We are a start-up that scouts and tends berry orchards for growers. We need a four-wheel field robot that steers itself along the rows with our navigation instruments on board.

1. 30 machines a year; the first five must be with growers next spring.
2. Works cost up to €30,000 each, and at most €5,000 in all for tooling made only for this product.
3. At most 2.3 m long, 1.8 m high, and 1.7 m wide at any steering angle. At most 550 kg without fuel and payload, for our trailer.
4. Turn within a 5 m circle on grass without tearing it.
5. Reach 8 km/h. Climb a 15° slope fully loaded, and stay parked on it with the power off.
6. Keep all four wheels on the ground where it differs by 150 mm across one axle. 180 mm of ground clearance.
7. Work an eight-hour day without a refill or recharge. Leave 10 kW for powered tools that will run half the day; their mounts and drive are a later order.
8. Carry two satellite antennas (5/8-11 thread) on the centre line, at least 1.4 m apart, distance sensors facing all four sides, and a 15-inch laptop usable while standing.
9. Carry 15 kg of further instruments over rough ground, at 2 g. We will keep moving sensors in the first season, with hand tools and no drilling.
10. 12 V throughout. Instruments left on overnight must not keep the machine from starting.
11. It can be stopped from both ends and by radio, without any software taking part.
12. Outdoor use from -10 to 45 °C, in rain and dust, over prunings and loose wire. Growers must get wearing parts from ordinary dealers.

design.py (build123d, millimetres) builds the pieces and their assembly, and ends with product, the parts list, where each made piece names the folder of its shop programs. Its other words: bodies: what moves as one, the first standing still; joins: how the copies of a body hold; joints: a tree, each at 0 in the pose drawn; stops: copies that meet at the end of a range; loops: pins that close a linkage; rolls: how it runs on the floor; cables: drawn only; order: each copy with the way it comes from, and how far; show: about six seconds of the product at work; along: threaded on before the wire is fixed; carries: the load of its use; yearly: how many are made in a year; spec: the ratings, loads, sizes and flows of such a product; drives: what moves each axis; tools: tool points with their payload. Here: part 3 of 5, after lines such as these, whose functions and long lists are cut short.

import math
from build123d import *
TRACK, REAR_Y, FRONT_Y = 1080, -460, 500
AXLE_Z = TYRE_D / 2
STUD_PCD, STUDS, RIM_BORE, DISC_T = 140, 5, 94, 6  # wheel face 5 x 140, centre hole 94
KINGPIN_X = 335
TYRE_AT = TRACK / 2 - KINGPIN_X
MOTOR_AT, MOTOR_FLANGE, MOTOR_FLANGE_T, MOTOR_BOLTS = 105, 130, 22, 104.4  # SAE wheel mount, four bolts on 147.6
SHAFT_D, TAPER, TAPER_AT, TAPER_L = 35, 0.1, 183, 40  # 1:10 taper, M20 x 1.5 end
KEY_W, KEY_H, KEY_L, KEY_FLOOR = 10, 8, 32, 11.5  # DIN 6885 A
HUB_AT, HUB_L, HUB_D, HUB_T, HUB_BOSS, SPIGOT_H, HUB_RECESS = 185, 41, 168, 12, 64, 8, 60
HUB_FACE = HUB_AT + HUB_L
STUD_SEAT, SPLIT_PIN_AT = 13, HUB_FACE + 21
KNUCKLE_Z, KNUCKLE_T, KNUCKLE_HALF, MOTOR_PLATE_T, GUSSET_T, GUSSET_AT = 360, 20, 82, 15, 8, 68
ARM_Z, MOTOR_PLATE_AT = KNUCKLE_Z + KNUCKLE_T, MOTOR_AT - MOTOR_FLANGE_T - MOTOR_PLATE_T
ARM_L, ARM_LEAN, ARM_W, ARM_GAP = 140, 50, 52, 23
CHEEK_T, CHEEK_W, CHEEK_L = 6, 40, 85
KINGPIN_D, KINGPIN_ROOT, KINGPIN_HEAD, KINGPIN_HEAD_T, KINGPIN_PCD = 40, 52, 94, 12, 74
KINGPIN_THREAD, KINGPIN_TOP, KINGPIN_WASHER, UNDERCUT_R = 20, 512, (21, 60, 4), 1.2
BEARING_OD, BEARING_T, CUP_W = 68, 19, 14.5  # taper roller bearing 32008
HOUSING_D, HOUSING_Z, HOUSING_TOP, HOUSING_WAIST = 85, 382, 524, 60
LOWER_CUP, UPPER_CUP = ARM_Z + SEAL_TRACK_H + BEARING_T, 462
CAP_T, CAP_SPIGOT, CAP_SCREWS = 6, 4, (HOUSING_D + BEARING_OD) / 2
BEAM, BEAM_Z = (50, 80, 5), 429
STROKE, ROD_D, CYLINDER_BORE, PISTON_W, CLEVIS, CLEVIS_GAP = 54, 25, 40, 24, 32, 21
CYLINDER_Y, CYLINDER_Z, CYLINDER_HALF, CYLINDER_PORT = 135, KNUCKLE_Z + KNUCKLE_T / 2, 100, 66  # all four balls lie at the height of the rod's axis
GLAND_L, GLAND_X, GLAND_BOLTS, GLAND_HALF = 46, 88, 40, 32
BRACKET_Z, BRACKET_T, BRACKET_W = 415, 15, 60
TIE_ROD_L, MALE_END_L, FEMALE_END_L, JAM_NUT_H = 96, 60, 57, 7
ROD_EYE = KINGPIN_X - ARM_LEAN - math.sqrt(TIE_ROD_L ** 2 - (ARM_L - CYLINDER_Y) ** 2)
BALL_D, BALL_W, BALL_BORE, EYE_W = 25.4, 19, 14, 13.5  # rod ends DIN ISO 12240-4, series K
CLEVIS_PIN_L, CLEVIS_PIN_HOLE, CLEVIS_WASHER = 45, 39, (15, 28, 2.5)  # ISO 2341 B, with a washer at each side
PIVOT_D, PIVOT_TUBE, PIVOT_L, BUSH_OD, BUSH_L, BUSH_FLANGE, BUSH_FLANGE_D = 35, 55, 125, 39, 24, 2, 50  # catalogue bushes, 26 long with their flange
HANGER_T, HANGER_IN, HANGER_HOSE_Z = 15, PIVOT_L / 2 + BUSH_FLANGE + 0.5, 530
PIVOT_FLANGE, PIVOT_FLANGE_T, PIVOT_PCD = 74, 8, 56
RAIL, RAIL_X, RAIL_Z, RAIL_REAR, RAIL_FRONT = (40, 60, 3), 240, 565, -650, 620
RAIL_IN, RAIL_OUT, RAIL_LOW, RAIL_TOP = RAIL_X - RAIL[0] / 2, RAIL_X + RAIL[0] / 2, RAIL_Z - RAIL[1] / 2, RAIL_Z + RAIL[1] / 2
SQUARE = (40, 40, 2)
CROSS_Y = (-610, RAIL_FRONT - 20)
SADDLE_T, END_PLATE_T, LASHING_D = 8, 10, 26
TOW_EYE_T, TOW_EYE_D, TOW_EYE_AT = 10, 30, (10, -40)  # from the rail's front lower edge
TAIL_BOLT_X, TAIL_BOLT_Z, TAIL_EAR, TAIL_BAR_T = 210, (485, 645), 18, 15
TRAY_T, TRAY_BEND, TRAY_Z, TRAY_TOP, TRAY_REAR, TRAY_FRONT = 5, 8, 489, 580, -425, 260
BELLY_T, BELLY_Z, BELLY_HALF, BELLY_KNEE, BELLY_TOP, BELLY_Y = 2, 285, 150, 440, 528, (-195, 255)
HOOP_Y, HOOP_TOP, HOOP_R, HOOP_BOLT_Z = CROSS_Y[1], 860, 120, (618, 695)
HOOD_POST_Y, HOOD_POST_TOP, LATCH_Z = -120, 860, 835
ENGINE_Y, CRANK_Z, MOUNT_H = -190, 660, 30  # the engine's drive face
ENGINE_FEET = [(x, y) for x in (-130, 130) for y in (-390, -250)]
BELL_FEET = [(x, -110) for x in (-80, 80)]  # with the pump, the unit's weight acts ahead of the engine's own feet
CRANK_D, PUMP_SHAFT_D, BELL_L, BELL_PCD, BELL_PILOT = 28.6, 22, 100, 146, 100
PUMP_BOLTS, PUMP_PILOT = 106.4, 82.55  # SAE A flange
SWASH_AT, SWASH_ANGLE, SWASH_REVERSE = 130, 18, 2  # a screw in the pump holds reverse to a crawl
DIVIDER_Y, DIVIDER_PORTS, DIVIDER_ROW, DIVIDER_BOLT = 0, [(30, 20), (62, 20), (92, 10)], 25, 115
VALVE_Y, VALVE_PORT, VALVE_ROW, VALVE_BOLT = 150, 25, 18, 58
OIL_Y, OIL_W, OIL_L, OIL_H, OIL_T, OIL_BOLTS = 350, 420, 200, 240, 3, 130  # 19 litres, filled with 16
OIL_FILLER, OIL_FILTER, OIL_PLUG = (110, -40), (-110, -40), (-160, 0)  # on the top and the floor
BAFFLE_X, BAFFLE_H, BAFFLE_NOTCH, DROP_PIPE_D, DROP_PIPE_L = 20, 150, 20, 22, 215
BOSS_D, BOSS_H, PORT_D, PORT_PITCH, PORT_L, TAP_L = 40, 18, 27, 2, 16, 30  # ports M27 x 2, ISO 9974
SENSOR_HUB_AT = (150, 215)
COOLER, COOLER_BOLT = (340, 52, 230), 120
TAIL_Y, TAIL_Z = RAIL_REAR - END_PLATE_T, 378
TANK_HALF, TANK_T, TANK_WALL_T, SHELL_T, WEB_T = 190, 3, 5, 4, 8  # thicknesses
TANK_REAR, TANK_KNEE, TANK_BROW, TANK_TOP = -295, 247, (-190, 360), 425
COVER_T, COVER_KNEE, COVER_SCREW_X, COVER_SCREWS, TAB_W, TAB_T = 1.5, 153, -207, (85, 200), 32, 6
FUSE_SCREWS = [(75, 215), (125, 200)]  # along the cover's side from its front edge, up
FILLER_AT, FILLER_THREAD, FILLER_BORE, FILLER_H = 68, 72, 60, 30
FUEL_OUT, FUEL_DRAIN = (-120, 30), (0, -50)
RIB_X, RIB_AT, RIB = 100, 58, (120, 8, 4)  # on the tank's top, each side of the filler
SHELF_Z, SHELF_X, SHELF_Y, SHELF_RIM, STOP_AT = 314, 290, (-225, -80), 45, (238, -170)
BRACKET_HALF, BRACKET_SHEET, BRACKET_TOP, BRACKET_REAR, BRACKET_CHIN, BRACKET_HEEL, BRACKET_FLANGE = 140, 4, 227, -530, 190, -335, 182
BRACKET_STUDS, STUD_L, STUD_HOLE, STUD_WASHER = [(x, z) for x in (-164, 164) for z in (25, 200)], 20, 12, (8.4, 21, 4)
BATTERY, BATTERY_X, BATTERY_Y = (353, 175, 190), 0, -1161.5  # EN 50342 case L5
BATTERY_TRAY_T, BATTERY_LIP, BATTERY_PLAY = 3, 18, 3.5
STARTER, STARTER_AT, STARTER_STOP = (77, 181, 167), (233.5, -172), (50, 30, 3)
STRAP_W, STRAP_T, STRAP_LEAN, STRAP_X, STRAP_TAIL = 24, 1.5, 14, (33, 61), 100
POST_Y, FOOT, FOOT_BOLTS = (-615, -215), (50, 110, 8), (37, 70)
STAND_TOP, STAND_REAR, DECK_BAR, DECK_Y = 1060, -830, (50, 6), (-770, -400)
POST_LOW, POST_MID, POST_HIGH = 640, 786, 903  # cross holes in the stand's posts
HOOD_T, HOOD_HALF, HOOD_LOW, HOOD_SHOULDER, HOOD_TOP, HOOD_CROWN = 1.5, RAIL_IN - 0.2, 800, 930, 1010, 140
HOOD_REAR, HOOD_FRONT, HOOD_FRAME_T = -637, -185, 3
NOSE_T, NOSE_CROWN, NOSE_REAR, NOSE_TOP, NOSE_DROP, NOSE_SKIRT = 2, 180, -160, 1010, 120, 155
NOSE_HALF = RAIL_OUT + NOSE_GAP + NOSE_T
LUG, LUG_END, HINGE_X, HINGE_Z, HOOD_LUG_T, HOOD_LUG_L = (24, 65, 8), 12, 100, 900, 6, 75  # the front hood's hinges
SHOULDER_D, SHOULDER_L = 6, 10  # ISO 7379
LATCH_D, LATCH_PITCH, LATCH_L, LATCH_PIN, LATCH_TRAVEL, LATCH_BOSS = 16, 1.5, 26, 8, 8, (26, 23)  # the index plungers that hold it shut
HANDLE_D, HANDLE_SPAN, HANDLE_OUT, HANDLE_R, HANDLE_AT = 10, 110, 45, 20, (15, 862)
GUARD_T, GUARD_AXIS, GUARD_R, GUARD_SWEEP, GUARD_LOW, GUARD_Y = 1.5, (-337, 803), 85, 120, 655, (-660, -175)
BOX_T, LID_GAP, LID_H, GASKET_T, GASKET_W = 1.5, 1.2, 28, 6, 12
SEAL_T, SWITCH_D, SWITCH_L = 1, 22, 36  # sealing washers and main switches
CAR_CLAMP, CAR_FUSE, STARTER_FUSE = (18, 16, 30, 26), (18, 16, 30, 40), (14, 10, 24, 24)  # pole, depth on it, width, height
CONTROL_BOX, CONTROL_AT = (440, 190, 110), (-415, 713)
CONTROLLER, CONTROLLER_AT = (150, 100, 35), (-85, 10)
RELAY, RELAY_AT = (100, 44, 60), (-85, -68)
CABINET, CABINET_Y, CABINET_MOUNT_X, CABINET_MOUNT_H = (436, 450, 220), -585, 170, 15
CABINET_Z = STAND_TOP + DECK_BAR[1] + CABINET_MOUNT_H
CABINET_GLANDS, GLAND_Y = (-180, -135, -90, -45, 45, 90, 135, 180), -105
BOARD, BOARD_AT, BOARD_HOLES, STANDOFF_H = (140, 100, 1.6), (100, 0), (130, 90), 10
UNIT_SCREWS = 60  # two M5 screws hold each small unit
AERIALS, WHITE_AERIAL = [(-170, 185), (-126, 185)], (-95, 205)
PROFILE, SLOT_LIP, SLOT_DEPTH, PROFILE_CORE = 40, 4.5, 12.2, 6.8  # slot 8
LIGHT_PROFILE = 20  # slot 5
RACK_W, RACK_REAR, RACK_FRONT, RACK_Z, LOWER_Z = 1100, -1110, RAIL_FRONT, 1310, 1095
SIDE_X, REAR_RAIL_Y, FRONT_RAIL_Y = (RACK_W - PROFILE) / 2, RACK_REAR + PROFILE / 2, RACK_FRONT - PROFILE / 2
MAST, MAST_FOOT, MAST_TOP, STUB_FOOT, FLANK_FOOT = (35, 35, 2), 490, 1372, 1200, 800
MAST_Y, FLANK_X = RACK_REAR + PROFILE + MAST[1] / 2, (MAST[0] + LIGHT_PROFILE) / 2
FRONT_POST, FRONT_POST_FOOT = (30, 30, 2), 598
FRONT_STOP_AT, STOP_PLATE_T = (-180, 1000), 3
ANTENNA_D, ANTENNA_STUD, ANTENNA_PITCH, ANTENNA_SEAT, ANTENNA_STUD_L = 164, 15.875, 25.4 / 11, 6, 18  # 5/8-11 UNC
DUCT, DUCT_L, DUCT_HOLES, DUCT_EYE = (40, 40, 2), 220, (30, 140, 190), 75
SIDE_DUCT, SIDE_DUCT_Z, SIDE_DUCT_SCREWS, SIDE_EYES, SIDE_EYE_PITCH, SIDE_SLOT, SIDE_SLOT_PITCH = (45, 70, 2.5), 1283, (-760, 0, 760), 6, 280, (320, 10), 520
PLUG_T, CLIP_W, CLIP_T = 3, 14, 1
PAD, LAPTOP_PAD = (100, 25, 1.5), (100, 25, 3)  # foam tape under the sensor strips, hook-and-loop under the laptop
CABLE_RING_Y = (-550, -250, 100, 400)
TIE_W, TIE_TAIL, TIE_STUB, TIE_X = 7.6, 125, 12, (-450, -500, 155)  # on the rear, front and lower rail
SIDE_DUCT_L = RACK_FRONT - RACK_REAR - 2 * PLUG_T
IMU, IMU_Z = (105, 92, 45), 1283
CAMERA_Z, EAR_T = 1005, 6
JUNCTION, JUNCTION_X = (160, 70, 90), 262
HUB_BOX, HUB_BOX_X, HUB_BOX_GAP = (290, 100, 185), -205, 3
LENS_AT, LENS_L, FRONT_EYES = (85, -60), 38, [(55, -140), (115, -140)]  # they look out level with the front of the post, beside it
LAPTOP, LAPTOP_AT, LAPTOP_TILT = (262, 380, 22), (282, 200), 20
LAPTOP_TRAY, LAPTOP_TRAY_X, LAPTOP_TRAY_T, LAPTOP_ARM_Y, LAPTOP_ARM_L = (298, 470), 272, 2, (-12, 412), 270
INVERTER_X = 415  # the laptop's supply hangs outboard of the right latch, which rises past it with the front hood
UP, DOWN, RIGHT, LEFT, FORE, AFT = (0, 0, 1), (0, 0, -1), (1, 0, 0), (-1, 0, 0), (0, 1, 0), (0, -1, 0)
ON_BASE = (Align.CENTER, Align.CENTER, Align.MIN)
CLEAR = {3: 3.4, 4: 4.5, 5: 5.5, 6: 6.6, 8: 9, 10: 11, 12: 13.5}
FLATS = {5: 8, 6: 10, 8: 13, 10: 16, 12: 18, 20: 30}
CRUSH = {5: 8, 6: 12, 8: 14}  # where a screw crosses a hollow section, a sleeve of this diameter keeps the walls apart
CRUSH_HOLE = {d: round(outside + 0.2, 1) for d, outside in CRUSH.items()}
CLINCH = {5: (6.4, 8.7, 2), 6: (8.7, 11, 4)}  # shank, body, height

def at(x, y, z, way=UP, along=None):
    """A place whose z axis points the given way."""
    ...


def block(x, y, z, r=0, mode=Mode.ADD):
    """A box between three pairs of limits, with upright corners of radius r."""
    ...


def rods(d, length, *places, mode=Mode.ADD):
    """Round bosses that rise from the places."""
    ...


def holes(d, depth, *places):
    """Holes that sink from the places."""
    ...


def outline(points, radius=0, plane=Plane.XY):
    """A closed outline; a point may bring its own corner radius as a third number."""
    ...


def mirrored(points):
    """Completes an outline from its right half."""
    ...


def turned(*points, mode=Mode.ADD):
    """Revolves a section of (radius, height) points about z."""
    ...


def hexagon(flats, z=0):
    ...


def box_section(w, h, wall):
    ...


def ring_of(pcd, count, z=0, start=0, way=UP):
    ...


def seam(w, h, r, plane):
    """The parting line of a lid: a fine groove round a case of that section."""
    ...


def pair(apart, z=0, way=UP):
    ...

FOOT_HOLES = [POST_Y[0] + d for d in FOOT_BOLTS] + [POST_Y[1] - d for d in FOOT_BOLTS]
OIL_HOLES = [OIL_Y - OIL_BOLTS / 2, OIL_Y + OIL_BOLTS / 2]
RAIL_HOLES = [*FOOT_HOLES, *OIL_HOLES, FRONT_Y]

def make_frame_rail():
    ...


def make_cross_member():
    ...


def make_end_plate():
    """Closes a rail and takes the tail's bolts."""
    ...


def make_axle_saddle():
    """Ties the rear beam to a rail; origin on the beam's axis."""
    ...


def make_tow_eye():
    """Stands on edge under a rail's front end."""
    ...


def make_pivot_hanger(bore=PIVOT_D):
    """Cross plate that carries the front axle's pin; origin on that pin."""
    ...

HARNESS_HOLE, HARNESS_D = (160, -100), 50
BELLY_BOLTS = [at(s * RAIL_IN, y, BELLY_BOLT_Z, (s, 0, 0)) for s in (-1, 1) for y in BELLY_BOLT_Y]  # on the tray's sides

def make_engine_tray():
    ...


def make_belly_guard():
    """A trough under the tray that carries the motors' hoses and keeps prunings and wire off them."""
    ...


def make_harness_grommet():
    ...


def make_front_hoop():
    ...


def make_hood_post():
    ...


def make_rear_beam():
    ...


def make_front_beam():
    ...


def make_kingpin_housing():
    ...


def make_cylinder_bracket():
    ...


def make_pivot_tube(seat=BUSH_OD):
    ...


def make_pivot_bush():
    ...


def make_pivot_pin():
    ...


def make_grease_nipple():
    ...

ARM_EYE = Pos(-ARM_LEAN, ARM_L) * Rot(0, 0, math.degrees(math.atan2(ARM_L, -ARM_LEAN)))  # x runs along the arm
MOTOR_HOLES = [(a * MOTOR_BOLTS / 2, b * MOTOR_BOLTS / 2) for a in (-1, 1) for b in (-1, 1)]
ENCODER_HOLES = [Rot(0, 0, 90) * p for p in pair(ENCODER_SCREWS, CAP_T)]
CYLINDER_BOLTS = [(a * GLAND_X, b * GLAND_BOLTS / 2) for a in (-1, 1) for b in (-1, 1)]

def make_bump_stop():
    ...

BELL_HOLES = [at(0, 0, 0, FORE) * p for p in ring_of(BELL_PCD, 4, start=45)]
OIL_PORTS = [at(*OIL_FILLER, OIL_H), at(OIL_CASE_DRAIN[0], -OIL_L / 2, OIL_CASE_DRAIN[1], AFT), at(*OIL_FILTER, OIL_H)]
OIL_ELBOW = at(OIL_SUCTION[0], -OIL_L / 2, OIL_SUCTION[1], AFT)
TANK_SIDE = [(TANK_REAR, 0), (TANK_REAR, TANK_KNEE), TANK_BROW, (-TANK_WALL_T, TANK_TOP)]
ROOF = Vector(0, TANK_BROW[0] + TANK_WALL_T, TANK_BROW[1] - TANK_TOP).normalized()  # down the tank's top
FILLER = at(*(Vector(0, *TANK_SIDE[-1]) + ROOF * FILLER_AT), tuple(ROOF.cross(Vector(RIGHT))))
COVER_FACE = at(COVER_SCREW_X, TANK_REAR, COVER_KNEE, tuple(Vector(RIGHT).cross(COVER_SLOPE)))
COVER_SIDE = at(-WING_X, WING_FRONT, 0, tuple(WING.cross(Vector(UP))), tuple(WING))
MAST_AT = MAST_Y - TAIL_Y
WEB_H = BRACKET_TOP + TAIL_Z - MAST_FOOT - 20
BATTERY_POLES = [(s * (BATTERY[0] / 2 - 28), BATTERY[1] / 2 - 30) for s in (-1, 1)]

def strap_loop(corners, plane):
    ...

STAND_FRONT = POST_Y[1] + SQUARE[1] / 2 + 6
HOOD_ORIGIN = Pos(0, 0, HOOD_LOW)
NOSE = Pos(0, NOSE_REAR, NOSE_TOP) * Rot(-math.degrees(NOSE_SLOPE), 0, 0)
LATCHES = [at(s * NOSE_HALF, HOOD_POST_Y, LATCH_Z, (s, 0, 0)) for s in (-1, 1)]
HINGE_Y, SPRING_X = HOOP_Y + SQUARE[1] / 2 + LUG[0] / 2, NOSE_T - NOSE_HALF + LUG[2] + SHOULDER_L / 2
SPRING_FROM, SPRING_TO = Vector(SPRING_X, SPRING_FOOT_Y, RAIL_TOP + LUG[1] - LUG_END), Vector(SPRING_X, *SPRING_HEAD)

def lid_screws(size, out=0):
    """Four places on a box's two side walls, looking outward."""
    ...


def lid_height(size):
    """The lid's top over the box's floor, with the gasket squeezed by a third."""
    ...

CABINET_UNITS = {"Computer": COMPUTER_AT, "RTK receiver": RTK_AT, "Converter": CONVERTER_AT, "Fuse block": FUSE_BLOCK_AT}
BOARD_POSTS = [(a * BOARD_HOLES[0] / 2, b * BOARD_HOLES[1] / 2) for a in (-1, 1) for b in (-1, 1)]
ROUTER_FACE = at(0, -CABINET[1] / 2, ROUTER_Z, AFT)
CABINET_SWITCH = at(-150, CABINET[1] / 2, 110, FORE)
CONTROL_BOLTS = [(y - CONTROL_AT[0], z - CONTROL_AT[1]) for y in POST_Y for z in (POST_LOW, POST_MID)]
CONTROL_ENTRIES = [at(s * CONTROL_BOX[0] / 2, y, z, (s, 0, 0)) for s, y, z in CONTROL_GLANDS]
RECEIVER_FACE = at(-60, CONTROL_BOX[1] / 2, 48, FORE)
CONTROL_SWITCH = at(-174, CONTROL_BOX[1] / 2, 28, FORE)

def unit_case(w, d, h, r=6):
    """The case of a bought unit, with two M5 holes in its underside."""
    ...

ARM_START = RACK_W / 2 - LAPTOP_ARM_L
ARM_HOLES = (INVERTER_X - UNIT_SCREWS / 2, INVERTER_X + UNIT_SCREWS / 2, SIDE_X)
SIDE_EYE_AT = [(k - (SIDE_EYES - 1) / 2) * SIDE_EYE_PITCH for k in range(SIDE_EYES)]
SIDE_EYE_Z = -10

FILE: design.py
def make_side_duct():
    """Along y, its windows looking to +x."""
    w, h, wall = SIDE_DUCT
    with BuildPart() as duct:
        extrude(Plane.XZ * box_section(*SIDE_DUCT), amount=SIDE_DUCT_L / 2, both=True)
        holes(CRUSH_HOLE[5], w, *(at(w / 2, y, RACK_Z - SIDE_DUCT_Z, RIGHT) for y in SIDE_DUCT_SCREWS))
        holes(16, wall, *(at(w / 2, y, SIDE_EYE_Z, RIGHT) for y in SIDE_EYE_AT))
        holes(10, wall, *(at(0, s * (SIDE_DUCT_L / 2 - 35), -h / 2, DOWN) for s in (-1, 1)))  # cable entry and drain
        with BuildSketch(Plane.XY.offset(h / 2)):
            with GridLocations(0, SIDE_SLOT_PITCH, 1, 3):
                SlotOverall(*SIDE_SLOT, rotation=90)
        extrude(amount=-wall, mode=Mode.SUBTRACT)
    return duct.part


def make_sensor_strip():
    with BuildPart() as sensors:
        block((-14, 0), (SIDE_EYE_AT[0] - 25, SIDE_EYE_AT[-1] + 25), (-13, 13))
        holes(14, 2, *(at(0, y, 0, RIGHT) for y in SIDE_EYE_AT))
    return sensors.part


def make_pad(w, d, t):
    with BuildPart() as pad:
        Box(w, d, t, align=ON_BASE)
    return pad.part


def make_rail_cap():
    half = PROFILE / 2
    with BuildPart() as cap:
        block((-half, half), (-half, half), (0, PLUG_T), PROFILE / 16)
        rods(PROFILE_CORE, 12, at(0, 0, 0, DOWN))  # its ribs stand 0.3 proud
    return cap.part


def make_cable_ring():
    """Holds the leads to a rail; origin on the rail's face, x along its slot."""
    with BuildPart() as ring:
        block((-5, 5), (-30, 10), (0, 18))
        block((-5, 5), (-28, 8), (2, 16), mode=Mode.SUBTRACT)
        block((-5, 5), (-3.9, 3.9), (-SLOT_LIP, 0))
        block((-5, 5), (-6, 6), (-SLOT_LIP - 2.5, -SLOT_LIP))
    return ring.part


def make_cable_tie(tail):
    """Round a rail that runs along x; its head sits on the upper rear edge."""
    half = PROFILE / 2
    with BuildPart() as tie:
        extrude(strap_loop(mirrored([(half, -half), (half, half)]), Plane.YZ), amount=TIE_W / 2, both=True)
        block((-5.5, 5.5), (-half - 3, 4 - half), (half + STRAP_T / 2, half + 6))
        block((-TIE_W / 2, TIE_W / 2), (-half - STRAP_T, -half), (half + 6, half + tail))
    return tie.part


def make_plug(w, h, wall):
    """Its ribs are drawn pressed flat"""
    with BuildPart() as plug:
        block((-w / 2, w / 2), (-h / 2, h / 2), (0, PLUG_T), 2 * wall)
        block((wall - w / 2, w / 2 - wall), (wall - h / 2, h / 2 - wall), (-12, 0), wall)
        block((wall + 2 - w / 2, w / 2 - wall - 2), (wall + 2 - h / 2, h / 2 - wall - 2), (-12, 0), mode=Mode.SUBTRACT)
    return plug.part


def make_imu():
    w, h, d = IMU
    with BuildPart() as imu:
        block((-w / 2, w / 2), (-h / 2, h / 2), (0, d), 5)
        holes(CLEAR[5], d, *(Pos(0, RACK_Z - IMU_Z) * p for p in pair(w - 22, d)))
        holes(7, 3, *(Pos(0, 9 - h / 2) * p for p in pair(w - 18, d)))  # lid screws
        seam(w, h, 5, Plane.XY.offset(d - 12))
        block((-13, 13), (h / 2 - 11, h / 2 - 6), (d - 2, d), 2, Mode.SUBTRACT)  # the lid's catch
    return imu.part


def make_rear_camera():
    with BuildPart() as camera:
        unit_case(124, 68, 42, 8)
        rods(34, 8, at(-20, 0, 42))
        holes(24, 3, at(-20, 0, 50))
    return camera.part


def hanging_box(w, d, h, back):
    """A sealed box that hangs under a rail by two ears; z = 0 is its top, y = back the face of its lid."""
    block((-w / 2, w / 2), (back, back + d), (-h, 0), 5)
    seam(w, h, 2, Plane((0, back + 12, -h / 2), x_dir=RIGHT, z_dir=AFT))
    block((-w / 2 - 20, w / 2 + 20), (-15, 15), (-EAR_T, 0), 4)
    holes(CLEAR[5], EAR_T, *pair(w + 22))


def make_junction_box():
    (w, _, h), back = JUNCTION, -PROFILE / 2
    with BuildPart() as box:
        hanging_box(*JUNCTION, back)
        for s in (-1, 1):  # the lid's screws lie in two channels
            block((s * (w / 2 - 18), s * (w / 2 - 6)), (back, back + 4), (10 - h, -6), mode=Mode.SUBTRACT)
            rods(7, 2, *(at(s * (w / 2 - 12), back + 4, z, AFT) for z in (-28, 20 - h)))
    return box.part


def make_front_sensor_box():
    (w, depth, h), front = HUB_BOX, PROFILE / 2 - HUB_BOX_GAP
    back = front - depth
    with BuildPart() as box:
        hanging_box(*HUB_BOX, back)
        holes(7, 3, *(at(s * (w / 2 - 12), back, z, AFT) for s in (-1, 1) for z in (-14, 14 - h)))  # lid screws
        block((-70, 40), (back, back + 2), (-105, -70), mode=Mode.SUBTRACT)  # sunk panel
        for (x, z), d in ((LENS_AT, 50), *((eye, 26) for eye in FRONT_EYES)):  # the camera's lens and two range sensors
            rods(d, LENS_L, at(x, front, z, FORE))
            holes(d - 8, 3, at(x, front + LENS_L, z, FORE))
    return box.part


def make_corner_sensor():
    with BuildPart() as sensor:
        block((-20, 20), (-60, 14), (0, 20), 3)
        holes(CLEAR[8], 20, at(0, 0, 20))
        holes(16, 2, at(0, -38, 20))
    return sensor.part


# ======================================================================== standard parts

def shank(d, length):
    turned((0, 0), (d / 2, 0), (d / 2, 0.12 * d - length), (0.38 * d, -length), (0, -length))


def make_cap_screw(d, length):
    head = {3: 5.5, 4: 7, 5: 8.5, 6: 10, 8: 13, 10: 16, 12: 18}[d]
    with BuildPart() as screw:
        turned((0, 0), (head / 2, 0), (head / 2, 0.9 * d), (head / 2 - 0.1 * d, d), (0, d))
        shank(d, length)
        extrude(hexagon({3: 2.5, 4: 3, 5: 4, 6: 5, 8: 6, 10: 8, 12: 10}[d], d), amount=-0.55 * d, mode=Mode.SUBTRACT)
    return screw.part


def make_button_screw(d, length):
    head, high = {5: 9.5, 6: 10.5, 8: 14}[d], 0.55 * d
    with BuildPart() as screw:
        turned((0, 0), (head / 2, 0), (head / 2, 0.15 * high), (0.45 * head, 0.45 * high), (0.35 * head, 0.8 * high), (0.22 * head, high), (0, high))
        shank(d, length)
        extrude(hexagon({5: 3, 6: 4, 8: 5}[d], high), amount=-0.6 * high, mode=Mode.SUBTRACT)
    return screw.part


def make_hex_bolt(d, length):
    with BuildPart() as bolt:
        extrude(hexagon(FLATS[d]), amount={6: 4, 8: 5.3, 10: 6.4}[d])
        shank(d, length)
    return bolt.part


def make_lock_nut(d):
    body, high = {5: (4.7, 6.2), 6: (5.2, 7), 8: (6.8, 9.2), 20: (18, 24)}[d]
    with BuildPart() as nut:
        extrude(hexagon(FLATS[d]), amount=body)
        rods(0.9 * FLATS[d], high, at(0, 0, 0))
        holes(d, high, at(0, 0, high))
    return nut.part


def make_thin_nut(d, flats, high):
    with BuildPart() as nut:
        extrude(hexagon(flats), amount=high)
        holes(d, high, at(0, 0, high))
    return nut.part


def make_crush_sleeve(d, length):
    with BuildPart() as sleeve:
        turned((CLEAR[d] / 2, -length), (CRUSH[d] / 2, -length), (CRUSH[d] / 2, 0), (CLEAR[d] / 2, 0))
    return sleeve.part


def make_sealing_washer(d):
    with BuildPart() as washer:
        turned((d / 2 + 0.1, 0), (d, 0), (d, SEAL_T), (d / 2 + 0.1, SEAL_T))
    return washer.part


def make_washer(bore, outside, t):
    with BuildPart() as washer:
        turned((bore / 2, 0), (outside / 2, 0), (outside / 2, t), (bore / 2, t))
    return washer.part


def make_shoulder_screw():
    """Origin where its shoulder seats."""
    r, top = SHOULDER_D / 2 - 0.01, SHOULDER_L + 4.5
    with BuildPart() as screw:
        turned((0, 0), (r, 0), (r, SHOULDER_L), (5, SHOULDER_L), (5, top), (0, top))
        shank(5, 9.5)
        extrude(hexagon(3, top), amount=-2.4, mode=Mode.SUBTRACT)
    return screw.part


def make_clinch_nut(d):
    neck, body, high = CLINCH[d]
    with BuildPart() as nut:
        turned((d / 2, -0.9), (neck / 2, -0.9), (neck / 2, 0), (body / 2, 0), (body / 2, high), (d / 2, high))
    return nut.part


def make_standoff():
    with BuildPart() as standoff:
        turned((1.5, 0), (2.1, 0), (2.1, STANDOFF_H), (1.5, STANDOFF_H))
    return standoff.part


def make_weld_stud():
    with BuildPart() as stud:
        turned((0, 0), (4.5, 0), (4.5, 1), (4, 1), (4, STUD_L), (0, STUD_L))
    return stud.part


def make_slot_nut(d):
    with BuildPart() as nut:
        extrude(outline(mirrored([(4.35, -6.4), (6.75, -4), (6.75, 0), (3.9, 0), (3.9, 1.2)]), plane=Plane.YZ.offset(-8)), amount=22)
        holes(d, 8, at(0, 0, 1.2))
    return nut.part


def make_gland():
    with BuildPart() as gland:
        extrude(hexagon(19), amount=3.5)
        turned((5, -8), (8, -8), (8, 0), (7.6, 0), (7.6, 5.5), (10.6, 5.5), (10.6, 19.5), (7.6, 25), (5, 25))
        holes(10, 4, at(0, 0, 3.5))
    return gland.part


# ======================================================================== where each copy stands

SIDES = (-1, 1)
AXLES = [Pos(0, REAR_Y), Pos(0, FRONT_Y) * Rot(0, 0, 180)]  # y points to the middle of the vehicle
CORNERS = [(s, y, inward) for y, inward in ((REAR_Y, 1), (FRONT_Y, -1)) for s in SIDES]  # rear left, rear right, front left, front right
KINGPINS = [Pos(s * KINGPIN_X, y) * Rot(0, 0, 90 - 90 * s) for s, y, _ in CORNERS]  # x points outward
ENGINE, PUMP = Pos(0, ENGINE_Y, CRANK_Z), Pos(0, ENGINE_Y + BELL_L, CRANK_Z)
DECK = TRAY_Z + TRAY_T
DIVIDER, VALVE, SENSOR_HUB = Pos(0, DIVIDER_Y, DECK), Pos(0, VALVE_Y, DECK), Pos(*SENSOR_HUB_AT, DECK)
OIL = Pos(0, OIL_Y, RAIL_TOP + OIL_T)
RADIATOR = Pos(0, HOOP_Y, RAIL_Z + SQUARE[1] / 2)
TAIL = Pos(0, TAIL_Y, TAIL_Z)
STOP, FRONT_STOP = TAIL * Pos(*STOP_AT, SHELF_Z + TANK_T), at(FRONT_STOP_AT[0], RACK_FRONT + FRONT_POST[1] + STOP_PLATE_T, FRONT_STOP_AT[1], FORE)
CAR_BATTERY = Pos(BATTERY_X, BATTERY_Y, TAIL_Z + BRACKET_TOP + BATTERY_TRAY_T)
CONTROL = at(RAIL_OUT, *CONTROL_AT, RIGHT)
BOX = Pos(0, CABINET_Y, CABINET_Z)
PIVOT = at(0, FRONT_Y + HANGER_IN + HANGER_T, BEAM_Z, FORE, LEFT)
MASTS = [Pos(0, MAST_Y, MAST_TOP), Pos(0, RACK_FRONT + MAST[1] / 2, MAST_TOP)]
TRAY_LEVEL = RACK_Z + PROFILE / 2 + LIGHT_PROFILE


def on_kingpins(*places):
    return [kingpin * p for kingpin in KINGPINS for p in places]


def on_wheels(u, *places):
    """Places on each wheel's axis, u outward from its kingpin."""
    return on_kingpins(*(at(u, 0, AXLE_Z, RIGHT) * p for p in places or [Location()]))


def behind(places, grip):
    """The far side of what the screws at these places pass through."""
    return [p * at(0, 0, -grip, DOWN) for p in places]


def in_slot(places, grip):
    """The slot nuts under the screws at these places; x runs along the slot."""
    return [p * Pos(0, 0, -grip - SLOT_LIP) for p in places]


def duct(x, y, z, way, look):
    return at(x - way * DUCT_L / 2, y, z, (way, 0, 0), look)


KNUCKLES = [k * (Pos(0, 0, KNUCKLE_Z) if s * inward > 0 else at(0, 0, ARM_Z, DOWN)) for k, (s, _, inward) in zip(KINGPINS, CORNERS)]
LINKS = [(Vector(s * ROD_EYE, y + inward * CYLINDER_Y, CYLINDER_Z), Vector(s * (KINGPIN_X - ARM_LEAN), y + inward * ARM_L, CYLINDER_Z)) for s, y, inward in CORNERS]  # each tie rod's eye on the cylinder and on the arm
INNER_EYES, OUTER_EYES = [at(*a, UP, tuple(b - a)) for a, b in LINKS], [at(*b, UP, tuple(a - b)) for a, b in LINKS]
CLEVIS_PINS = [at(*eye, UP, (0, inward, 0)) * Pos(0, 0, CLEVIS / 2 + CLEVIS_WASHER[2]) for link, (_, _, inward) in zip(LINKS, CORNERS) for eye in link]
ENCODER_CAPS = [Pos(s * KINGPIN_X, y, HOUSING_TOP) * Rot(0, 0, -90 * inward) for s, y, inward in CORNERS[1::2]]
SPRING_WAY = tuple((SPRING_TO - SPRING_FROM).normalized())
LUGS_AT = [*(at(s * HINGE_X, HINGE_Y, HINGE_Z, (s, 0, 0), (0, s, 0)) for s in SIDES), at(*SPRING_FROM, LEFT, AFT) * Pos(0, 0, -SHOULDER_L / 2), at(*SPRING_TO, RIGHT, UP) * Pos(0, 0, -SHOULDER_L / 2)]
TAIL_PLACES = [at(s * TAIL_BOLT_X, TAIL_Y - TANK_WALL_T - TAIL_BAR_T, z, AFT) for s in SIDES for z in TAIL_BOLT_Z]
STUD_PLACES = [TAIL * at(x, TANK_REAR - BRACKET_SHEET, z, AFT) for x, z in BRACKET_STUDS]
BOSSES = [*(OIL * p for p in OIL_PORTS), OIL * at(*OIL_PLUG, -OIL_T, DOWN), TAIL * at(*FUEL_DRAIN, -TANK_T, DOWN), TAIL * at(FUEL_OUT[0], 0, FUEL_OUT[1], FORE)]
PORTS = [boss * Pos(0, 0, BOSS_H) for boss in BOSSES]
HUNG_DUCTS = [(-266, REAR_RAIL_Y, RACK_Z, -1, AFT), (266, REAR_RAIL_Y, RACK_Z, 1, AFT), (130, FRONT_RAIL_Y, RACK_Z, 1, FORE), (400, FRONT_RAIL_Y, RACK_Z, 1, FORE),
              (-436, REAR_RAIL_Y, LOWER_Z, -1, AFT), (-168, REAR_RAIL_Y, LOWER_Z, 1, AFT)]  # middle, rail, direction, where it looks

TOP_DUCT_X = 495
DUCTS = [duct(x, y, z - PROFILE, way, look) for x, y, z, way, look in HUNG_DUCTS] + [duct(TOP_DUCT_X, REAR_RAIL_Y, LOWER_Z + PROFILE, 1, AFT)]
CLIP_SCREWS = [at(x + s * (DUCT_L / 2 - DUCT_HOLES[0]), y, z - PROFILE / 2 - DUCT[1] - CLIP_T, DOWN) for x, y, z, *_ in HUNG_DUCTS for s in SIDES]
TOP_DUCT_SCREWS = [at(TOP_DUCT_X - DUCT_L / 2 + d, REAR_RAIL_Y, LOWER_Z + PROFILE / 2 + DUCT[1]) for d in DUCT_HOLES[:2]]
SIDE_DUCTS = [Pos(s * (RACK_W + SIDE_DUCT[0]) / 2, (RACK_REAR + RACK_FRONT) / 2, SIDE_DUCT_Z) * Rot(0, 0, 90 - 90 * s) for s in SIDES]
STRIPS = [d * Pos(SIDE_DUCT[0] / 2 - SIDE_DUCT[2] - PAD[2], 0, SIDE_EYE_Z) for d in SIDE_DUCTS]
SIDE_SCREWS = [d * at(SIDE_DUCT[0] / 2, y, RACK_Z - SIDE_DUCT_Z, RIGHT) for d in SIDE_DUCTS for y in SIDE_DUCT_SCREWS]
IMU_AT = at(0, RACK_REAR, IMU_Z, AFT)
IMU_SCREWS = [IMU_AT * Pos(0, RACK_Z - IMU_Z) * p for p in pair(IMU[0] - 22, IMU[2])]
HANGING = [(Pos(HUB_BOX_X, FRONT_RAIL_Y, RACK_Z - PROFILE / 2), HUB_BOX), (Pos(JUNCTION_X, REAR_RAIL_Y, LOWER_Z - PROFILE / 2), JUNCTION)]
EAR_SCREWS = [top * p for top, size in HANGING for p in pair(size[0] + 22, -EAR_T, DOWN)]
ARM_SCREWS = [at(x, y, TRAY_LEVEL + LAPTOP_TRAY_T, UP, FORE) for x in ARM_HOLES for y in LAPTOP_ARM_Y]
FLANK_SCREWS = [at(s * FLANK_X, RACK_REAR + PROFILE + LIGHT_PROFILE, z, FORE) for z in (RACK_Z, LOWER_Z) for s in SIDES]
MAST_SCREWS = [at(0, RACK_FRONT + MAST[1], RACK_Z, FORE)] + [at(0, MAST_Y + MAST[1] / 2, z, FORE) for z in (RACK_Z, LOWER_Z)]
POST_SCREWS = [at(s * RAIL_X, RACK_FRONT + FRONT_POST[1], RACK_Z, FORE) for s in SIDES]
FOOT_PLACES = [at(s * RAIL_X, y, RAIL_TOP + FOOT[2]) for s in SIDES for y in FOOT_HOLES]
OIL_PLACES = [at(s * RAIL_X, y, RAIL_TOP + OIL_T) for s in SIDES for y in OIL_HOLES]
HOOP_PLACES = [at(s * RAIL_X, RACK_FRONT + FRONT_POST[1], z, FORE) for s in SIDES for z in HOOP_BOLT_Z]
GUARD_PLACES = [at(-RAIL_OUT - GUARD_T, y, POST_LOW, LEFT) for y in POST_Y]
CONTROL_PLACES = [CONTROL * at(x, y, BOX_T) for x, y in CONTROL_BOLTS]
CABINET_MOUNTS = [at(x, y, CABINET_Z - CABINET_MOUNT_H) for x in (-CABINET_MOUNT_X, CABINET_MOUNT_X) for y in DECK_Y]
GLANDS = [BOX * at(x, GLAND_Y, 0, DOWN) for x in CABINET_GLANDS] + [CONTROL * p for p in CONTROL_ENTRIES]
AERIAL_PLACES = [BOX * at(x, y, lid_height(CABINET)) for x, y in (*AERIALS, WHITE_AERIAL)]
BOXES = ((BOX, CABINET), (CONTROL, CONTROL_BOX))
SWITCHES = [BOX * CABINET_SWITCH, CONTROL * CONTROL_SWITCH]
UNIT_SEATS = [*(BOX * Pos(*spot, BOX_T) for spot in CABINET_UNITS.values()), BOX * ROUTER_FACE, CONTROL * Pos(*CONTROLLER_AT, BOX_T), CONTROL * RECEIVER_FACE, CONTROL * Pos(*RELAY_AT, BOX_T)]
UNIT_PLACES = [seat * p for seat in UNIT_SEATS for p in pair(UNIT_SCREWS, -BOX_T, DOWN)]
DESK = Pos(*LAPTOP_AT, TRAY_LEVEL + LAPTOP_TRAY_T)
CAMERA = at(0, RACK_REAR + PROFILE, CAMERA_Z, AFT, UP)
CAMERA_PLACES = [CAMERA * p for p in pair(UNIT_SCREWS, -MAST[1], DOWN)]
CORNER_SENSOR = at(-RACK_W / 2, REAR_RAIL_Y, LOWER_Z, LEFT, AFT)

PLACES = {
    "Frame rail": [at(s * RAIL_X, RAIL_REAR, RAIL_Z, FORE) for s in SIDES],
    "Cross member": [at(-RAIL_IN, y, RAIL_Z, RIGHT) for y in CROSS_Y],
    "End plate": [at(-RAIL_X, TAIL_Y, RAIL_Z, FORE, LEFT), at(RAIL_X, RAIL_REAR, RAIL_Z, AFT)],
    "Axle saddle": [at(x, REAR_Y, BEAM_Z, RIGHT) for x in (-RAIL_OUT - SADDLE_T, RAIL_OUT)],
    "Tow eye": [at(s * RAIL_X - TOW_EYE_T / 2, RAIL_FRONT, RAIL_LOW, RIGHT) for s in SIDES],
    "Pivot hanger": [at(0, FRONT_Y + d, BEAM_Z, AFT) for d in (-HANGER_IN, HANGER_IN + HANGER_T)],
    "Engine tray": [Pos(0, 0, TRAY_Z)],
    "Belly guard": [Pos(0, 0, BELLY_Z)], "Belly clinch nut": behind(BELLY_BOLTS, TRAY_T), "Belly bolt, thread lock": [p * Pos(0, 0, BELLY_T) for p in BELLY_BOLTS],
    "Harness grommet": [Pos(*HARNESS_HOLE, TRAY_Z)],
    "Front hoop": [Pos(0, HOOP_Y, RAIL_TOP)],
    "Hood post": [Pos(s * RAIL_X, HOOD_POST_Y, RAIL_TOP) for s in SIDES],
    "Rail plug": [at(s * RAIL_X, RAIL_FRONT, RAIL_Z, FORE) for s in SIDES],
    "Rail sleeve": [Pos(s * RAIL_X, y, RAIL_TOP) for s in SIDES for y in RAIL_HOLES],
    "Frame sleeve": [RADIATOR * p for p in pair(2 * COOLER_BOLT)] + [p * Pos(0, 0, -FRONT_POST[1]) for p in HOOP_PLACES],
    "Panel sleeve": [at(s * RAIL_OUT, y, z, (s, 0, 0)) for s in SIDES for y in POST_Y for z in (POST_LOW, POST_MID, POST_HIGH)],
    "Rear beam": [Pos(0, REAR_Y, BEAM_Z)],
    "Front beam": [Pos(0, FRONT_Y, BEAM_Z)],
    "Kingpin housing": on_kingpins(Pos(0, 0, HOUSING_Z)),
    "Cylinder bracket": [axle * Pos(s * GLAND_X, 0, BRACKET_Z) for axle in AXLES for s in SIDES],
    "Pivot tube": [at(0, FRONT_Y - PIVOT_L / 2, BEAM_Z, FORE)],
    "Pivot bush": [at(0, FRONT_Y + s * PIVOT_L / 2, BEAM_Z, (0, s, 0)) for s in SIDES],
    "Pivot pin": [PIVOT], "Grease nipple": [PIVOT * Pos(0, 0, PIVOT_FLANGE_T)],
    "Pivot screw, thread lock": [PIVOT * p for p in ring_of(PIVOT_PCD, 3, PIVOT_FLANGE_T, 90)],
    "Bump stop": [Pos(s * RAIL_X, FRONT_Y, RAIL_LOW) for s in SIDES],
    "Bump stop bolt, thread lock": [Pos(s * RAIL_X, FRONT_Y, RAIL_TOP) for s in SIDES],
    "Knuckle plate": KNUCKLES,
    "Arm cheek": [k * ARM_EYE * Pos(0, 0, z) for k in KNUCKLES for z in (-CHEEK_T, KNUCKLE_T)],
    "Motor plate": on_wheels(MOTOR_PLATE_AT),
    "Knuckle gusset": on_kingpins(*(at(MOTOR_PLATE_AT, v, KNUCKLE_Z, AFT) for v in (-GUSSET_AT, GUSSET_AT + GUSSET_T))),
    "Kingpin": on_kingpins(Pos(0, 0, KNUCKLE_Z)),
    "Kingpin screw, thread lock": on_kingpins(*ring_of(KINGPIN_PCD, 4, KNUCKLE_Z - KINGPIN_HEAD_T, 45, DOWN)),
    "Kingpin seal": on_kingpins(Pos(0, 0, HOUSING_Z + 1)),
    "Bearing cup": on_kingpins(at(0, 0, LOWER_CUP, DOWN), at(0, 0, UPPER_CUP)),
    "Bearing cone": on_kingpins(at(0, 0, LOWER_CUP, DOWN), at(0, 0, UPPER_CUP)),
    "Kingpin washer": on_kingpins(Pos(0, 0, UPPER_CUP + BEARING_T)),
    "Kingpin nut": on_kingpins(Pos(0, 0, UPPER_CUP + BEARING_T + KINGPIN_WASHER[2])),
    "Kingpin cap": on_kingpins(Pos(0, 0, HOUSING_TOP))[::2],
    "Encoder cap": ENCODER_CAPS, "Steering encoder": [cap * Pos(0, 0, CAP_T) for cap in ENCODER_CAPS],
    "Encoder screw, thread lock": [cap * p for cap in ENCODER_CAPS for p in (*pair(CAP_SCREWS, CAP_T), *(hole * Pos(0, 0, CAP_T) for hole in ENCODER_HOLES))],
    "Encoder magnet": on_kingpins(Pos(0, 0, KINGPIN_TOP))[1::2],
    "Wheel motor": on_wheels(MOTOR_AT),
    "Motor shaft": on_wheels(MOTOR_AT),
    "Motor screw, thread lock": on_wheels(MOTOR_AT, *(at(x, y, 0) for x, y in MOTOR_HOLES)),
    "Hub key": on_wheels(TAPER_AT + TAPER_L / 2, at(KEY_FLOOR, 0, 0, RIGHT, UP)),
    "Wheel hub": on_wheels(HUB_AT),
    "Wheel stud": on_wheels(HUB_FACE - HUB_T, *ring_of(STUD_PCD, STUDS, way=DOWN)),
    "Hub washer": on_wheels(HUB_FACE),
    "Castle nut": on_wheels(HUB_FACE + 3),
    "Split pin": on_wheels(SPLIT_PIN_AT, at(-15, 0, 0, LEFT, UP)),
    "Rim": on_wheels(TYRE_AT),
    "Tyre": [at(s * TRACK / 2, y, AXLE_Z, RIGHT) for s, y, _ in CORNERS],
    "Wheel nut": on_wheels(HUB_FACE + DISC_T, *ring_of(STUD_PCD, STUDS)),
    "Steering cylinder": [axle * Pos(0, CYLINDER_Y, CYLINDER_Z) for axle in AXLES],
    "Steering rod": [axle * Pos(0, CYLINDER_Y, CYLINDER_Z) for axle in AXLES],
    "Cylinder screw, thread lock": [axle * at(x, CYLINDER_Y + y, CYLINDER_Z - GLAND_HALF, DOWN) for axle in AXLES for x, y in CYLINDER_BOLTS],
    "Female rod end": INNER_EYES, "Female rod end ball": INNER_EYES,
    "Jam nut": [eye * at(FEMALE_END_L, 0, 0, RIGHT) for eye in INNER_EYES],
    "Rod end": OUTER_EYES, "Rod end ball": OUTER_EYES,
    "Clevis pin": CLEVIS_PINS, "Head washer": behind(CLEVIS_PINS, 0), "Clevis washer": behind(CLEVIS_PINS, CLEVIS + CLEVIS_WASHER[2]),
    "Clevis split pin": [pin * at(BALL_BORE / 2 + 1, 0, -CLEVIS_PIN_HOLE, RIGHT, UP) for pin in CLEVIS_PINS],
    "Engine": [ENGINE], "Engine shroud": [ENGINE], "Silencer": [ENGINE], "Crankshaft": [ENGINE], "Coupling": [ENGINE], "Bell housing": [ENGINE],
    "Bell screw, thread lock": [ENGINE * p * Pos(0, 0, 10) for p in BELL_HOLES],
    "Pump": [PUMP], "Pump shaft": [PUMP],
    "Swash trunnion": [PUMP * at(62, SWASH_AT, 15, RIGHT)],
    "Pump bolt, thread lock": [PUMP * at(0, 12, 0, FORE) * p for p in pair(PUMP_BOLTS)],
    "Engine mount": [Pos(x, y, DECK) for x, y in ENGINE_FEET + BELL_FEET],
    "Engine mount nut": [at(x, y, TRAY_Z, DOWN) for x, y in ENGINE_FEET + BELL_FEET],
    "Flow divider": [DIVIDER], "Steering valve": [VALVE], "Sensor hub": [SENSOR_HUB],
    "Valve screw, thread lock": [unit * p for unit, x in ((DIVIDER, DIVIDER_BOLT), (VALVE, VALVE_BOLT)) for p in pair(2 * x, -TRAY_T, DOWN)],
    "Sensor hub screw, thread lock": [SENSOR_HUB * p for p in pair(UNIT_SCREWS, -TRAY_T, DOWN)],
    "Oil tank base": [OIL * Pos(0, 0, -OIL_T)], "Oil tank shell": [OIL], "Oil tank front": [OIL * at(0, OIL_L / 2, 0, AFT)],
    "Oil tank end": [OIL * at(x, 0, 0, RIGHT) for x in (-OIL_W / 2, OIL_W / 2 - OIL_T)],
    "Oil baffle": [OIL * at(BAFFLE_X, 0, 0, RIGHT)], "Suction elbow": [OIL * OIL_ELBOW],
    "Tank boss": BOSSES,
    "Oil breather": PORTS[:1], "Drain inlet": PORTS[1:2], "Return filter": PORTS[2:3], "Drain plug": PORTS[3:5], "Fuel tap": PORTS[5:],
    "Oil cooler": [RADIATOR],
    "Cooler screw, thread lock": [RADIATOR * p for p in pair(2 * COOLER_BOLT, -SQUARE[1], DOWN)],
    "Frame bolt": FOOT_PLACES + OIL_PLACES + HOOP_PLACES,
    "Frame nut": behind(FOOT_PLACES, FOOT[2] + RAIL[1]) + behind(OIL_PLACES, OIL_T + RAIL[1]) + behind(HOOP_PLACES, FRONT_POST[1] + SQUARE[1]),
    "Tank wall": [TAIL * at(0, 0, 0, AFT)], "Tank floor": [TAIL], "Tank shell": [TAIL], "Skid pan": [TAIL], "Stop shelf": [TAIL], "Side cover": [TAIL],
    "Tank side": [TAIL * at(x, 0, 0, RIGHT) for x in (-TANK_HALF, TANK_HALF - TANK_T)],
    "Tank rib": [TAIL * at(*(Vector(s * RIB_X + RIB[2] / 2, *TANK_SIDE[-1]) + ROOF * RIB_AT), LEFT, tuple(ROOF)) for s in SIDES],
    "Filler neck": [TAIL * FILLER], "Filler cap": [TAIL * FILLER * Pos(0, 0, FILLER_H)],
    "Cover tab": [TAIL * COVER_FACE * Pos(0, 0, -COVER_T)],
    "Fuse box": [TAIL * COVER_SIDE * Pos(0, 0, -COVER_T)],
    "Cover screw, thread lock": [TAIL * COVER_FACE * Pos(0, d) for d in COVER_SCREWS] + [TAIL * COVER_SIDE * Pos(*p) for p in FUSE_SCREWS],
    "Tail bar": [at(s * TAIL_BOLT_X, TAIL_Y - TANK_WALL_T, RAIL_Z, AFT, (s, 0, 0)) for s in SIDES],
    "Tail washer": TAIL_PLACES, "Tail screw, thread lock": [p * Pos(0, 0, 2) for p in TAIL_PLACES],
    "Weld stud": [TAIL * at(x, TANK_REAR, z, AFT) for x, z in BRACKET_STUDS],
    "Bracket washer": STUD_PLACES, "Bracket nut": [p * Pos(0, 0, STUD_WASHER[2]) for p in STUD_PLACES],
    "Tail bracket": [TAIL], "Bracket face": [TAIL],
    "Bracket web": [TAIL * at(0, MAST_AT + MAST[1] / 2 + WEB_T, BRACKET_TOP - BRACKET_SHEET - WEB_H, AFT)],
    "Battery tray": [CAR_BATTERY * Pos(0, 0, -BATTERY_TRAY_T)], "Battery": [CAR_BATTERY], "Battery lid": [CAR_BATTERY],
    "Battery strap": [CAR_BATTERY * Pos(x - BATTERY_X, 0) for x in STRAP_X],
    **{name: [CAR_BATTERY * Pos(*pole, BATTERY[2] - 2 - CAR_CLAMP[1])] for name, pole in zip(("Pole clamp", "Pole fuse"), BATTERY_POLES)},
    "Starter battery": [TAIL * Pos(*STARTER_AT)],
    "Starter stop": [TAIL * at(TANK_HALF + 5 + STARTER_STOP[0] / 2, STARTER_AT[1] + s * (STARTER[1] / 2 + 1), 0, (0, s, 0), (-s, 0, 0)) for s in SIDES],
    "Starter pole fuse": [TAIL * Pos(*STARTER_AT) * Pos(STARTER[0] / 4, STARTER[1] / 2 - 13, STARTER[2] - 2 - STARTER_FUSE[1])],
    "Starter strap": [TAIL * Pos(STARTER_AT[0], STARTER_AT[1] + 14 + STRAP_W / 2)],
    "Emergency stop station": [STOP, FRONT_STOP], "Emergency stop button": [STOP, FRONT_STOP], "Stop plate": [FRONT_STOP * Pos(0, 0, -STOP_PLATE_T)],
    "Stop screw": [STOP * p for p in pair(40, -TANK_T, DOWN)] + [FRONT_STOP * p for p in pair(40, -STOP_PLATE_T, DOWN)],
    "Stand foot": [Pos(s * RAIL_X, y, RAIL_TOP) * Rot(0, 0, turn) for s in SIDES for y, turn in zip(POST_Y, (0, 180))],
    "Stand post": [Pos(s * RAIL_X, y, RAIL_TOP + FOOT[2]) for s in SIDES for y in POST_Y],
    "Stand rail": [at(s * RAIL_X, STAND_REAR, STAND_TOP - SQUARE[1] / 2, FORE) for s in SIDES],
    "Deck bar": [Pos(0, y, STAND_TOP) for y in DECK_Y],
    "Tube plug": [at(s * RAIL_X, y, STAND_TOP - SQUARE[1] / 2, way) for y, way in ((STAND_REAR, AFT), (STAND_FRONT, FORE)) for s in SIDES] + [Pos(s * RAIL_X, HOOD_POST_Y, HOOD_POST_TOP) for s in SIDES],
    "Engine hood": [HOOD_ORIGIN], "Hood frame": [at(0, HOOD_REAR, HOOD_LOW, AFT)],
    "Hood tab": [at(s * (HOOD_HALF - HOOD_T), POST_Y[0], POST_HIGH, (s, 0, 0)) for s in SIDES],
    "Hood clinch nut": [at(s * (HOOD_HALF - HOOD_T), POST_Y[1], POST_HIGH, (-s, 0, 0)) for s in SIDES],
    "Hood bolt, thread lock": [at(x, y, POST_HIGH, way) for x, way in ((-RAIL_OUT - GUARD_T, LEFT), (RAIL_OUT, RIGHT)) for y in POST_Y],
    "Front hood": [NOSE],
    "Hood handle": [at(s * NOSE_HALF, *HANDLE_AT, (s, 0, 0)) for s in SIDES],
    "Tapped lug": LUGS_AT, "Shoulder screw, thread lock": LUGS_AT,
    "Hood lug": [at(s * (HINGE_X + 0.5 + HOOD_LUG_T / 2) - HOOD_LUG_T / 2, HINGE_Y, HINGE_Z, RIGHT) for s in SIDES],
    "Hood rest": [at(s * (NOSE_HALF - NOSE_T), HOOD_POST_Y, HOOD_POST_TOP + PLUG_T, UP, (-s, 0, 0)) for s in SIDES],
    "Latch boss": LATCHES, **{name: [p * Pos(0, 0, LATCH_BOSS[1]) for p in LATCHES] for name in ("Latch body", "Latch plunger")},
    "Gas spring rod": [at(*SPRING_FROM, RIGHT, SPRING_WAY)], "Gas spring tube": [at(*SPRING_TO, RIGHT, SPRING_WAY)],
    "Panel bolt": GUARD_PLACES + [p * Pos(0, 0, SEAL_T) for p in CONTROL_PLACES], "Sealing washer M6": CONTROL_PLACES,
    "Panel nut": behind(GUARD_PLACES, GUARD_T + SQUARE[0]) + behind(CONTROL_PLACES, BOX_T + SQUARE[0]),
    "Silencer guard": [Pos(GUARD_AXIS[0], GUARD_Y[0], GUARD_AXIS[1])],
    "Guard end": [at(GUARD_AXIS[0], GUARD_Y[0] + 2 * GUARD_T, GUARD_AXIS[1], AFT)],
    "Control box": [CONTROL], "Control lid": [CONTROL * at(0, 0, lid_height(CONTROL_BOX), DOWN)],
    "Control gasket": [CONTROL * Pos(0, 0, lid_height(CONTROL_BOX) - BOX_T - GASKET_T)],
    "Vehicle controller": [CONTROL * Pos(*CONTROLLER_AT, BOX_T)], "Radio receiver": [CONTROL * RECEIVER_FACE], "Safety relay": [CONTROL * Pos(*RELAY_AT, BOX_T)],
    "Cabinet": [BOX], "Cabinet lid": [BOX * at(0, 0, lid_height(CABINET), DOWN)],
    "Cabinet gasket": [BOX * Pos(0, 0, lid_height(CABINET) - BOX_T - GASKET_T)],
    "Lid clinch nut": behind([box * p for box, size in BOXES for p in lid_screws(size)], BOX_T),
    "Lid screw, thread lock": [box * p for box, size in BOXES for p in lid_screws(size, BOX_T + LID_GAP)],
    "Cabinet mount": CABINET_MOUNTS,
    "Cabinet nut": behind(CABINET_MOUNTS, DECK_BAR[1]) + [p * Pos(0, 0, CABINET_MOUNT_H + BOX_T) for p in CABINET_MOUNTS],
    "Main switch": SWITCHES, "Switch nut": behind(SWITCHES, BOX_T),
    "Cable gland": GLANDS, "Gland nut": behind(GLANDS, BOX_T),
    "Standoff": [CONTROL * Pos(BOARD_AT[0] + x, BOARD_AT[1] + y) for x, y in BOARD_POSTS],
    "Valve board": [CONTROL * Pos(*BOARD_AT, STANDOFF_H)],
    "Board screw": [CONTROL * Pos(BOARD_AT[0] + x, BOARD_AT[1] + y, STANDOFF_H + BOARD[2]) for x, y in BOARD_POSTS],
    **{name: [BOX * Pos(*spot, BOX_T)] for name, spot in CABINET_UNITS.items()},
    "Router": [BOX * ROUTER_FACE], "Router display": [BOX * ROUTER_FACE],
    "Unit screw, nylon patch": [p * Pos(0, 0, SEAL_T) for p in UNIT_PLACES], "Sealing washer M5": UNIT_PLACES,
    "Whip aerial": AERIAL_PLACES[:2], "Long aerial": AERIAL_PLACES[2:], "Aerial nut": behind(AERIAL_PLACES, BOX_T),
    "Rear mast": [Pos(0, MAST_Y, MAST_FOOT)], "Front mast": [MASTS[1] * Pos(0, 0, STUB_FOOT - MAST_TOP)],
    "Mast flank": [Pos(s * FLANK_X, RACK_REAR + PROFILE + LIGHT_PROFILE / 2, FLANK_FOOT) for s in SIDES],
    "Front post": [Pos(s * RAIL_X, RACK_FRONT + FRONT_POST[1] / 2, FRONT_POST_FOOT) for s in SIDES],
    "Post plug": [Pos(s * RAIL_X, RACK_FRONT + FRONT_POST[1] / 2, MAST_TOP) for s in SIDES],
    "Antenna mount": MASTS,
    "Antenna base": [p * Pos(0, 0, ANTENNA_SEAT) for p in MASTS], "Antenna dome": [p * Pos(0, 0, ANTENNA_SEAT) for p in MASTS],
    "Cross rail": [at(-RACK_W / 2, y, RACK_Z, RIGHT) for y in (REAR_RAIL_Y, FRONT_RAIL_Y)],
    "Side rail": [at(s * SIDE_X, RACK_REAR + PROFILE, RACK_Z, FORE) for s in SIDES],
    "Lower rail": [at(-RACK_W / 2, REAR_RAIL_Y, LOWER_Z, RIGHT)], "Rail cap": [at(RACK_W / 2, REAR_RAIL_Y, LOWER_Z, RIGHT)],
    "Cable ring": [at(s * (SIDE_X - PROFILE / 2), y, RACK_Z, (-s, 0, 0), (0, -s, 0)) for s in SIDES for y in CABLE_RING_Y],
    "White cable tie": [Pos(x, y, RACK_Z) for x, y in zip(TIE_X, (REAR_RAIL_Y, FRONT_RAIL_Y))], "Black cable tie": [Pos(TIE_X[2], REAR_RAIL_Y, LOWER_Z)],
    "Corner screw, thread lock": [at(s * SIDE_X, y, RACK_Z, way) for y, way in ((RACK_REAR, AFT), (RACK_FRONT, FORE)) for s in SIDES],
    "Mast screw, thread lock": MAST_SCREWS, "Post screw, thread lock": POST_SCREWS, "Flank screw, thread lock": FLANK_SCREWS,
    "Mast sleeve": MAST_SCREWS, "Post sleeve": [p for k in range(2) for p in (*HOOP_PLACES[2 * k:2 * k + 2], POST_SCREWS[k])],
    "Slot nut M8": in_slot(POST_SCREWS, FRONT_POST[1]) + in_slot(MAST_SCREWS, MAST[1]),
    "Sensor duct": DUCTS,
    "Range sensor": [d * at(DUCT[0] / 2 - DUCT[2], 0, DUCT_EYE, RIGHT, UP) for d in DUCTS],
    "Duct plug": [d * end for d in DUCTS for end in (at(0, 0, 0, DOWN), at(0, 0, DUCT_L))],
    "Duct clip": [p * Rot(0, 0, 90) for p in CLIP_SCREWS],
    "Duct screw, thread lock": CLIP_SCREWS + TOP_DUCT_SCREWS,
    "Duct sleeve": [p * Pos(0, 0, -CLIP_T) for p in CLIP_SCREWS] + TOP_DUCT_SCREWS,
    "Side duct": SIDE_DUCTS, "Side duct sleeve": SIDE_SCREWS,
    "Sensor strip": STRIPS,
    "Mounting pad": [seat * at(0, (a + b) / 2, 0, RIGHT) for seat in STRIPS for a, b in zip(SIDE_EYE_AT[::2], SIDE_EYE_AT[1::2])],
    "Side duct plug": [d * at(0, s * SIDE_DUCT_L / 2, 0, (0, s, 0)) for d in SIDE_DUCTS for s in SIDES],
    "Long screw": SIDE_SCREWS + IMU_SCREWS,
    "IMU": [IMU_AT], "Front sensor box": [HANGING[0][0]], "Junction box": [HANGING[1][0]], "Ear screw": EAR_SCREWS,
    "Rear camera": [CAMERA], "Camera screw, thread lock": CAMERA_PLACES, "Camera sleeve": CAMERA_PLACES,
    "Corner sensor": [CORNER_SENSOR], "Corner sensor screw": [CORNER_SENSOR * Pos(0, 0, 20)],
    "Tray arm": [at(ARM_START, y, TRAY_LEVEL - LIGHT_PROFILE / 2, RIGHT) for y in LAPTOP_ARM_Y],
    "Laptop tray": [Pos(LAPTOP_TRAY_X, LAPTOP_AT[1], TRAY_LEVEL)],
    "Tray screw": ARM_SCREWS, "Tray nut": behind(ARM_SCREWS[1:4:2], LAPTOP_TRAY_T + LIGHT_PROFILE),
    "Laptop supply": [at(INVERTER_X, LAPTOP_ARM_Y[0], TRAY_LEVEL - LIGHT_PROFILE, DOWN)],
    "Laptop pad": [DESK * Pos(LAPTOP[0] / 2 + a * 65, b * 150) for a in SIDES for b in SIDES],
    "Laptop": [DESK * Pos(0, 0, LAPTOP_PAD[2])], "Laptop screen": [DESK * Pos(0, 0, LAPTOP_PAD[2])],
    "Slot nut M5": in_slot(CLIP_SCREWS, DUCT[1] + CLIP_T) + in_slot(TOP_DUCT_SCREWS, DUCT[1]) + in_slot(SIDE_SCREWS, SIDE_DUCT[0]) + in_slot(IMU_SCREWS, IMU[2]) + in_slot(EAR_SCREWS, EAR_T)
                   + in_slot(ARM_SCREWS[4:], LAPTOP_TRAY_T + LIGHT_PROFILE) + in_slot(FLANK_SCREWS, LIGHT_PROFILE),
}


def copies(name, piece):
    return [place * piece for place in PLACES[name]]

if __name__ == "__main__":
    assembly = Compound(children=[
        *copies("Frame rail", make_frame_rail()),  # Frame rail
        *copies("Cross member", make_cross_member()),  # Cross member
        *copies("End plate", make_end_plate()),  # End plate
        *copies("Axle saddle", make_axle_saddle()),  # Axle saddle
        *copies("Tow eye", make_tow_eye()),  # Tow eye
        *copies("Pivot hanger", make_pivot_hanger()),  # Pivot hanger
        *copies("Engine tray", make_engine_tray()),  # Engine tray
        *copies("Belly guard", make_belly_guard()),  # Belly guard
        *copies("Belly clinch nut", make_clinch_nut(6)),  # Belly clinch nut
        *copies("Belly bolt, thread lock", make_hex_bolt(6, 12)),  # Belly bolt, thread lock
        *copies("Harness grommet", make_harness_grommet()),  # Harness grommet
        *copies("Front hoop", make_front_hoop()),  # Front hoop
        *copies("Hood post", make_hood_post()),  # Hood post
        *copies("Rail plug", make_plug(*RAIL)),  # Rail plug
        *copies("Rail sleeve", make_crush_sleeve(8, RAIL[1])),  # Rail sleeve
        *copies("Frame sleeve", make_crush_sleeve(8, SQUARE[1])),  # Frame sleeve
        *copies("Panel sleeve", make_crush_sleeve(6, SQUARE[0])),  # Panel sleeve
        *copies("Rear beam", make_rear_beam()),  # Rear beam
        *copies("Front beam", make_front_beam()),  # Front beam
        *copies("Kingpin housing", make_kingpin_housing()),  # Kingpin housing
        *copies("Cylinder bracket", make_cylinder_bracket()),  # Cylinder bracket
        *copies("Pivot tube", make_pivot_tube()),  # Pivot tube
        *copies("Pivot bush", make_pivot_bush()),  # Pivot bush
        *copies("Pivot pin", make_pivot_pin()),  # Pivot pin
        *copies("Grease nipple", make_grease_nipple()),  # Grease nipple
        *copies("Pivot screw, thread lock", make_cap_screw(8, 20)),  # Pivot screw, thread lock
        *copies("Bump stop", make_bump_stop()),  # Bump stop
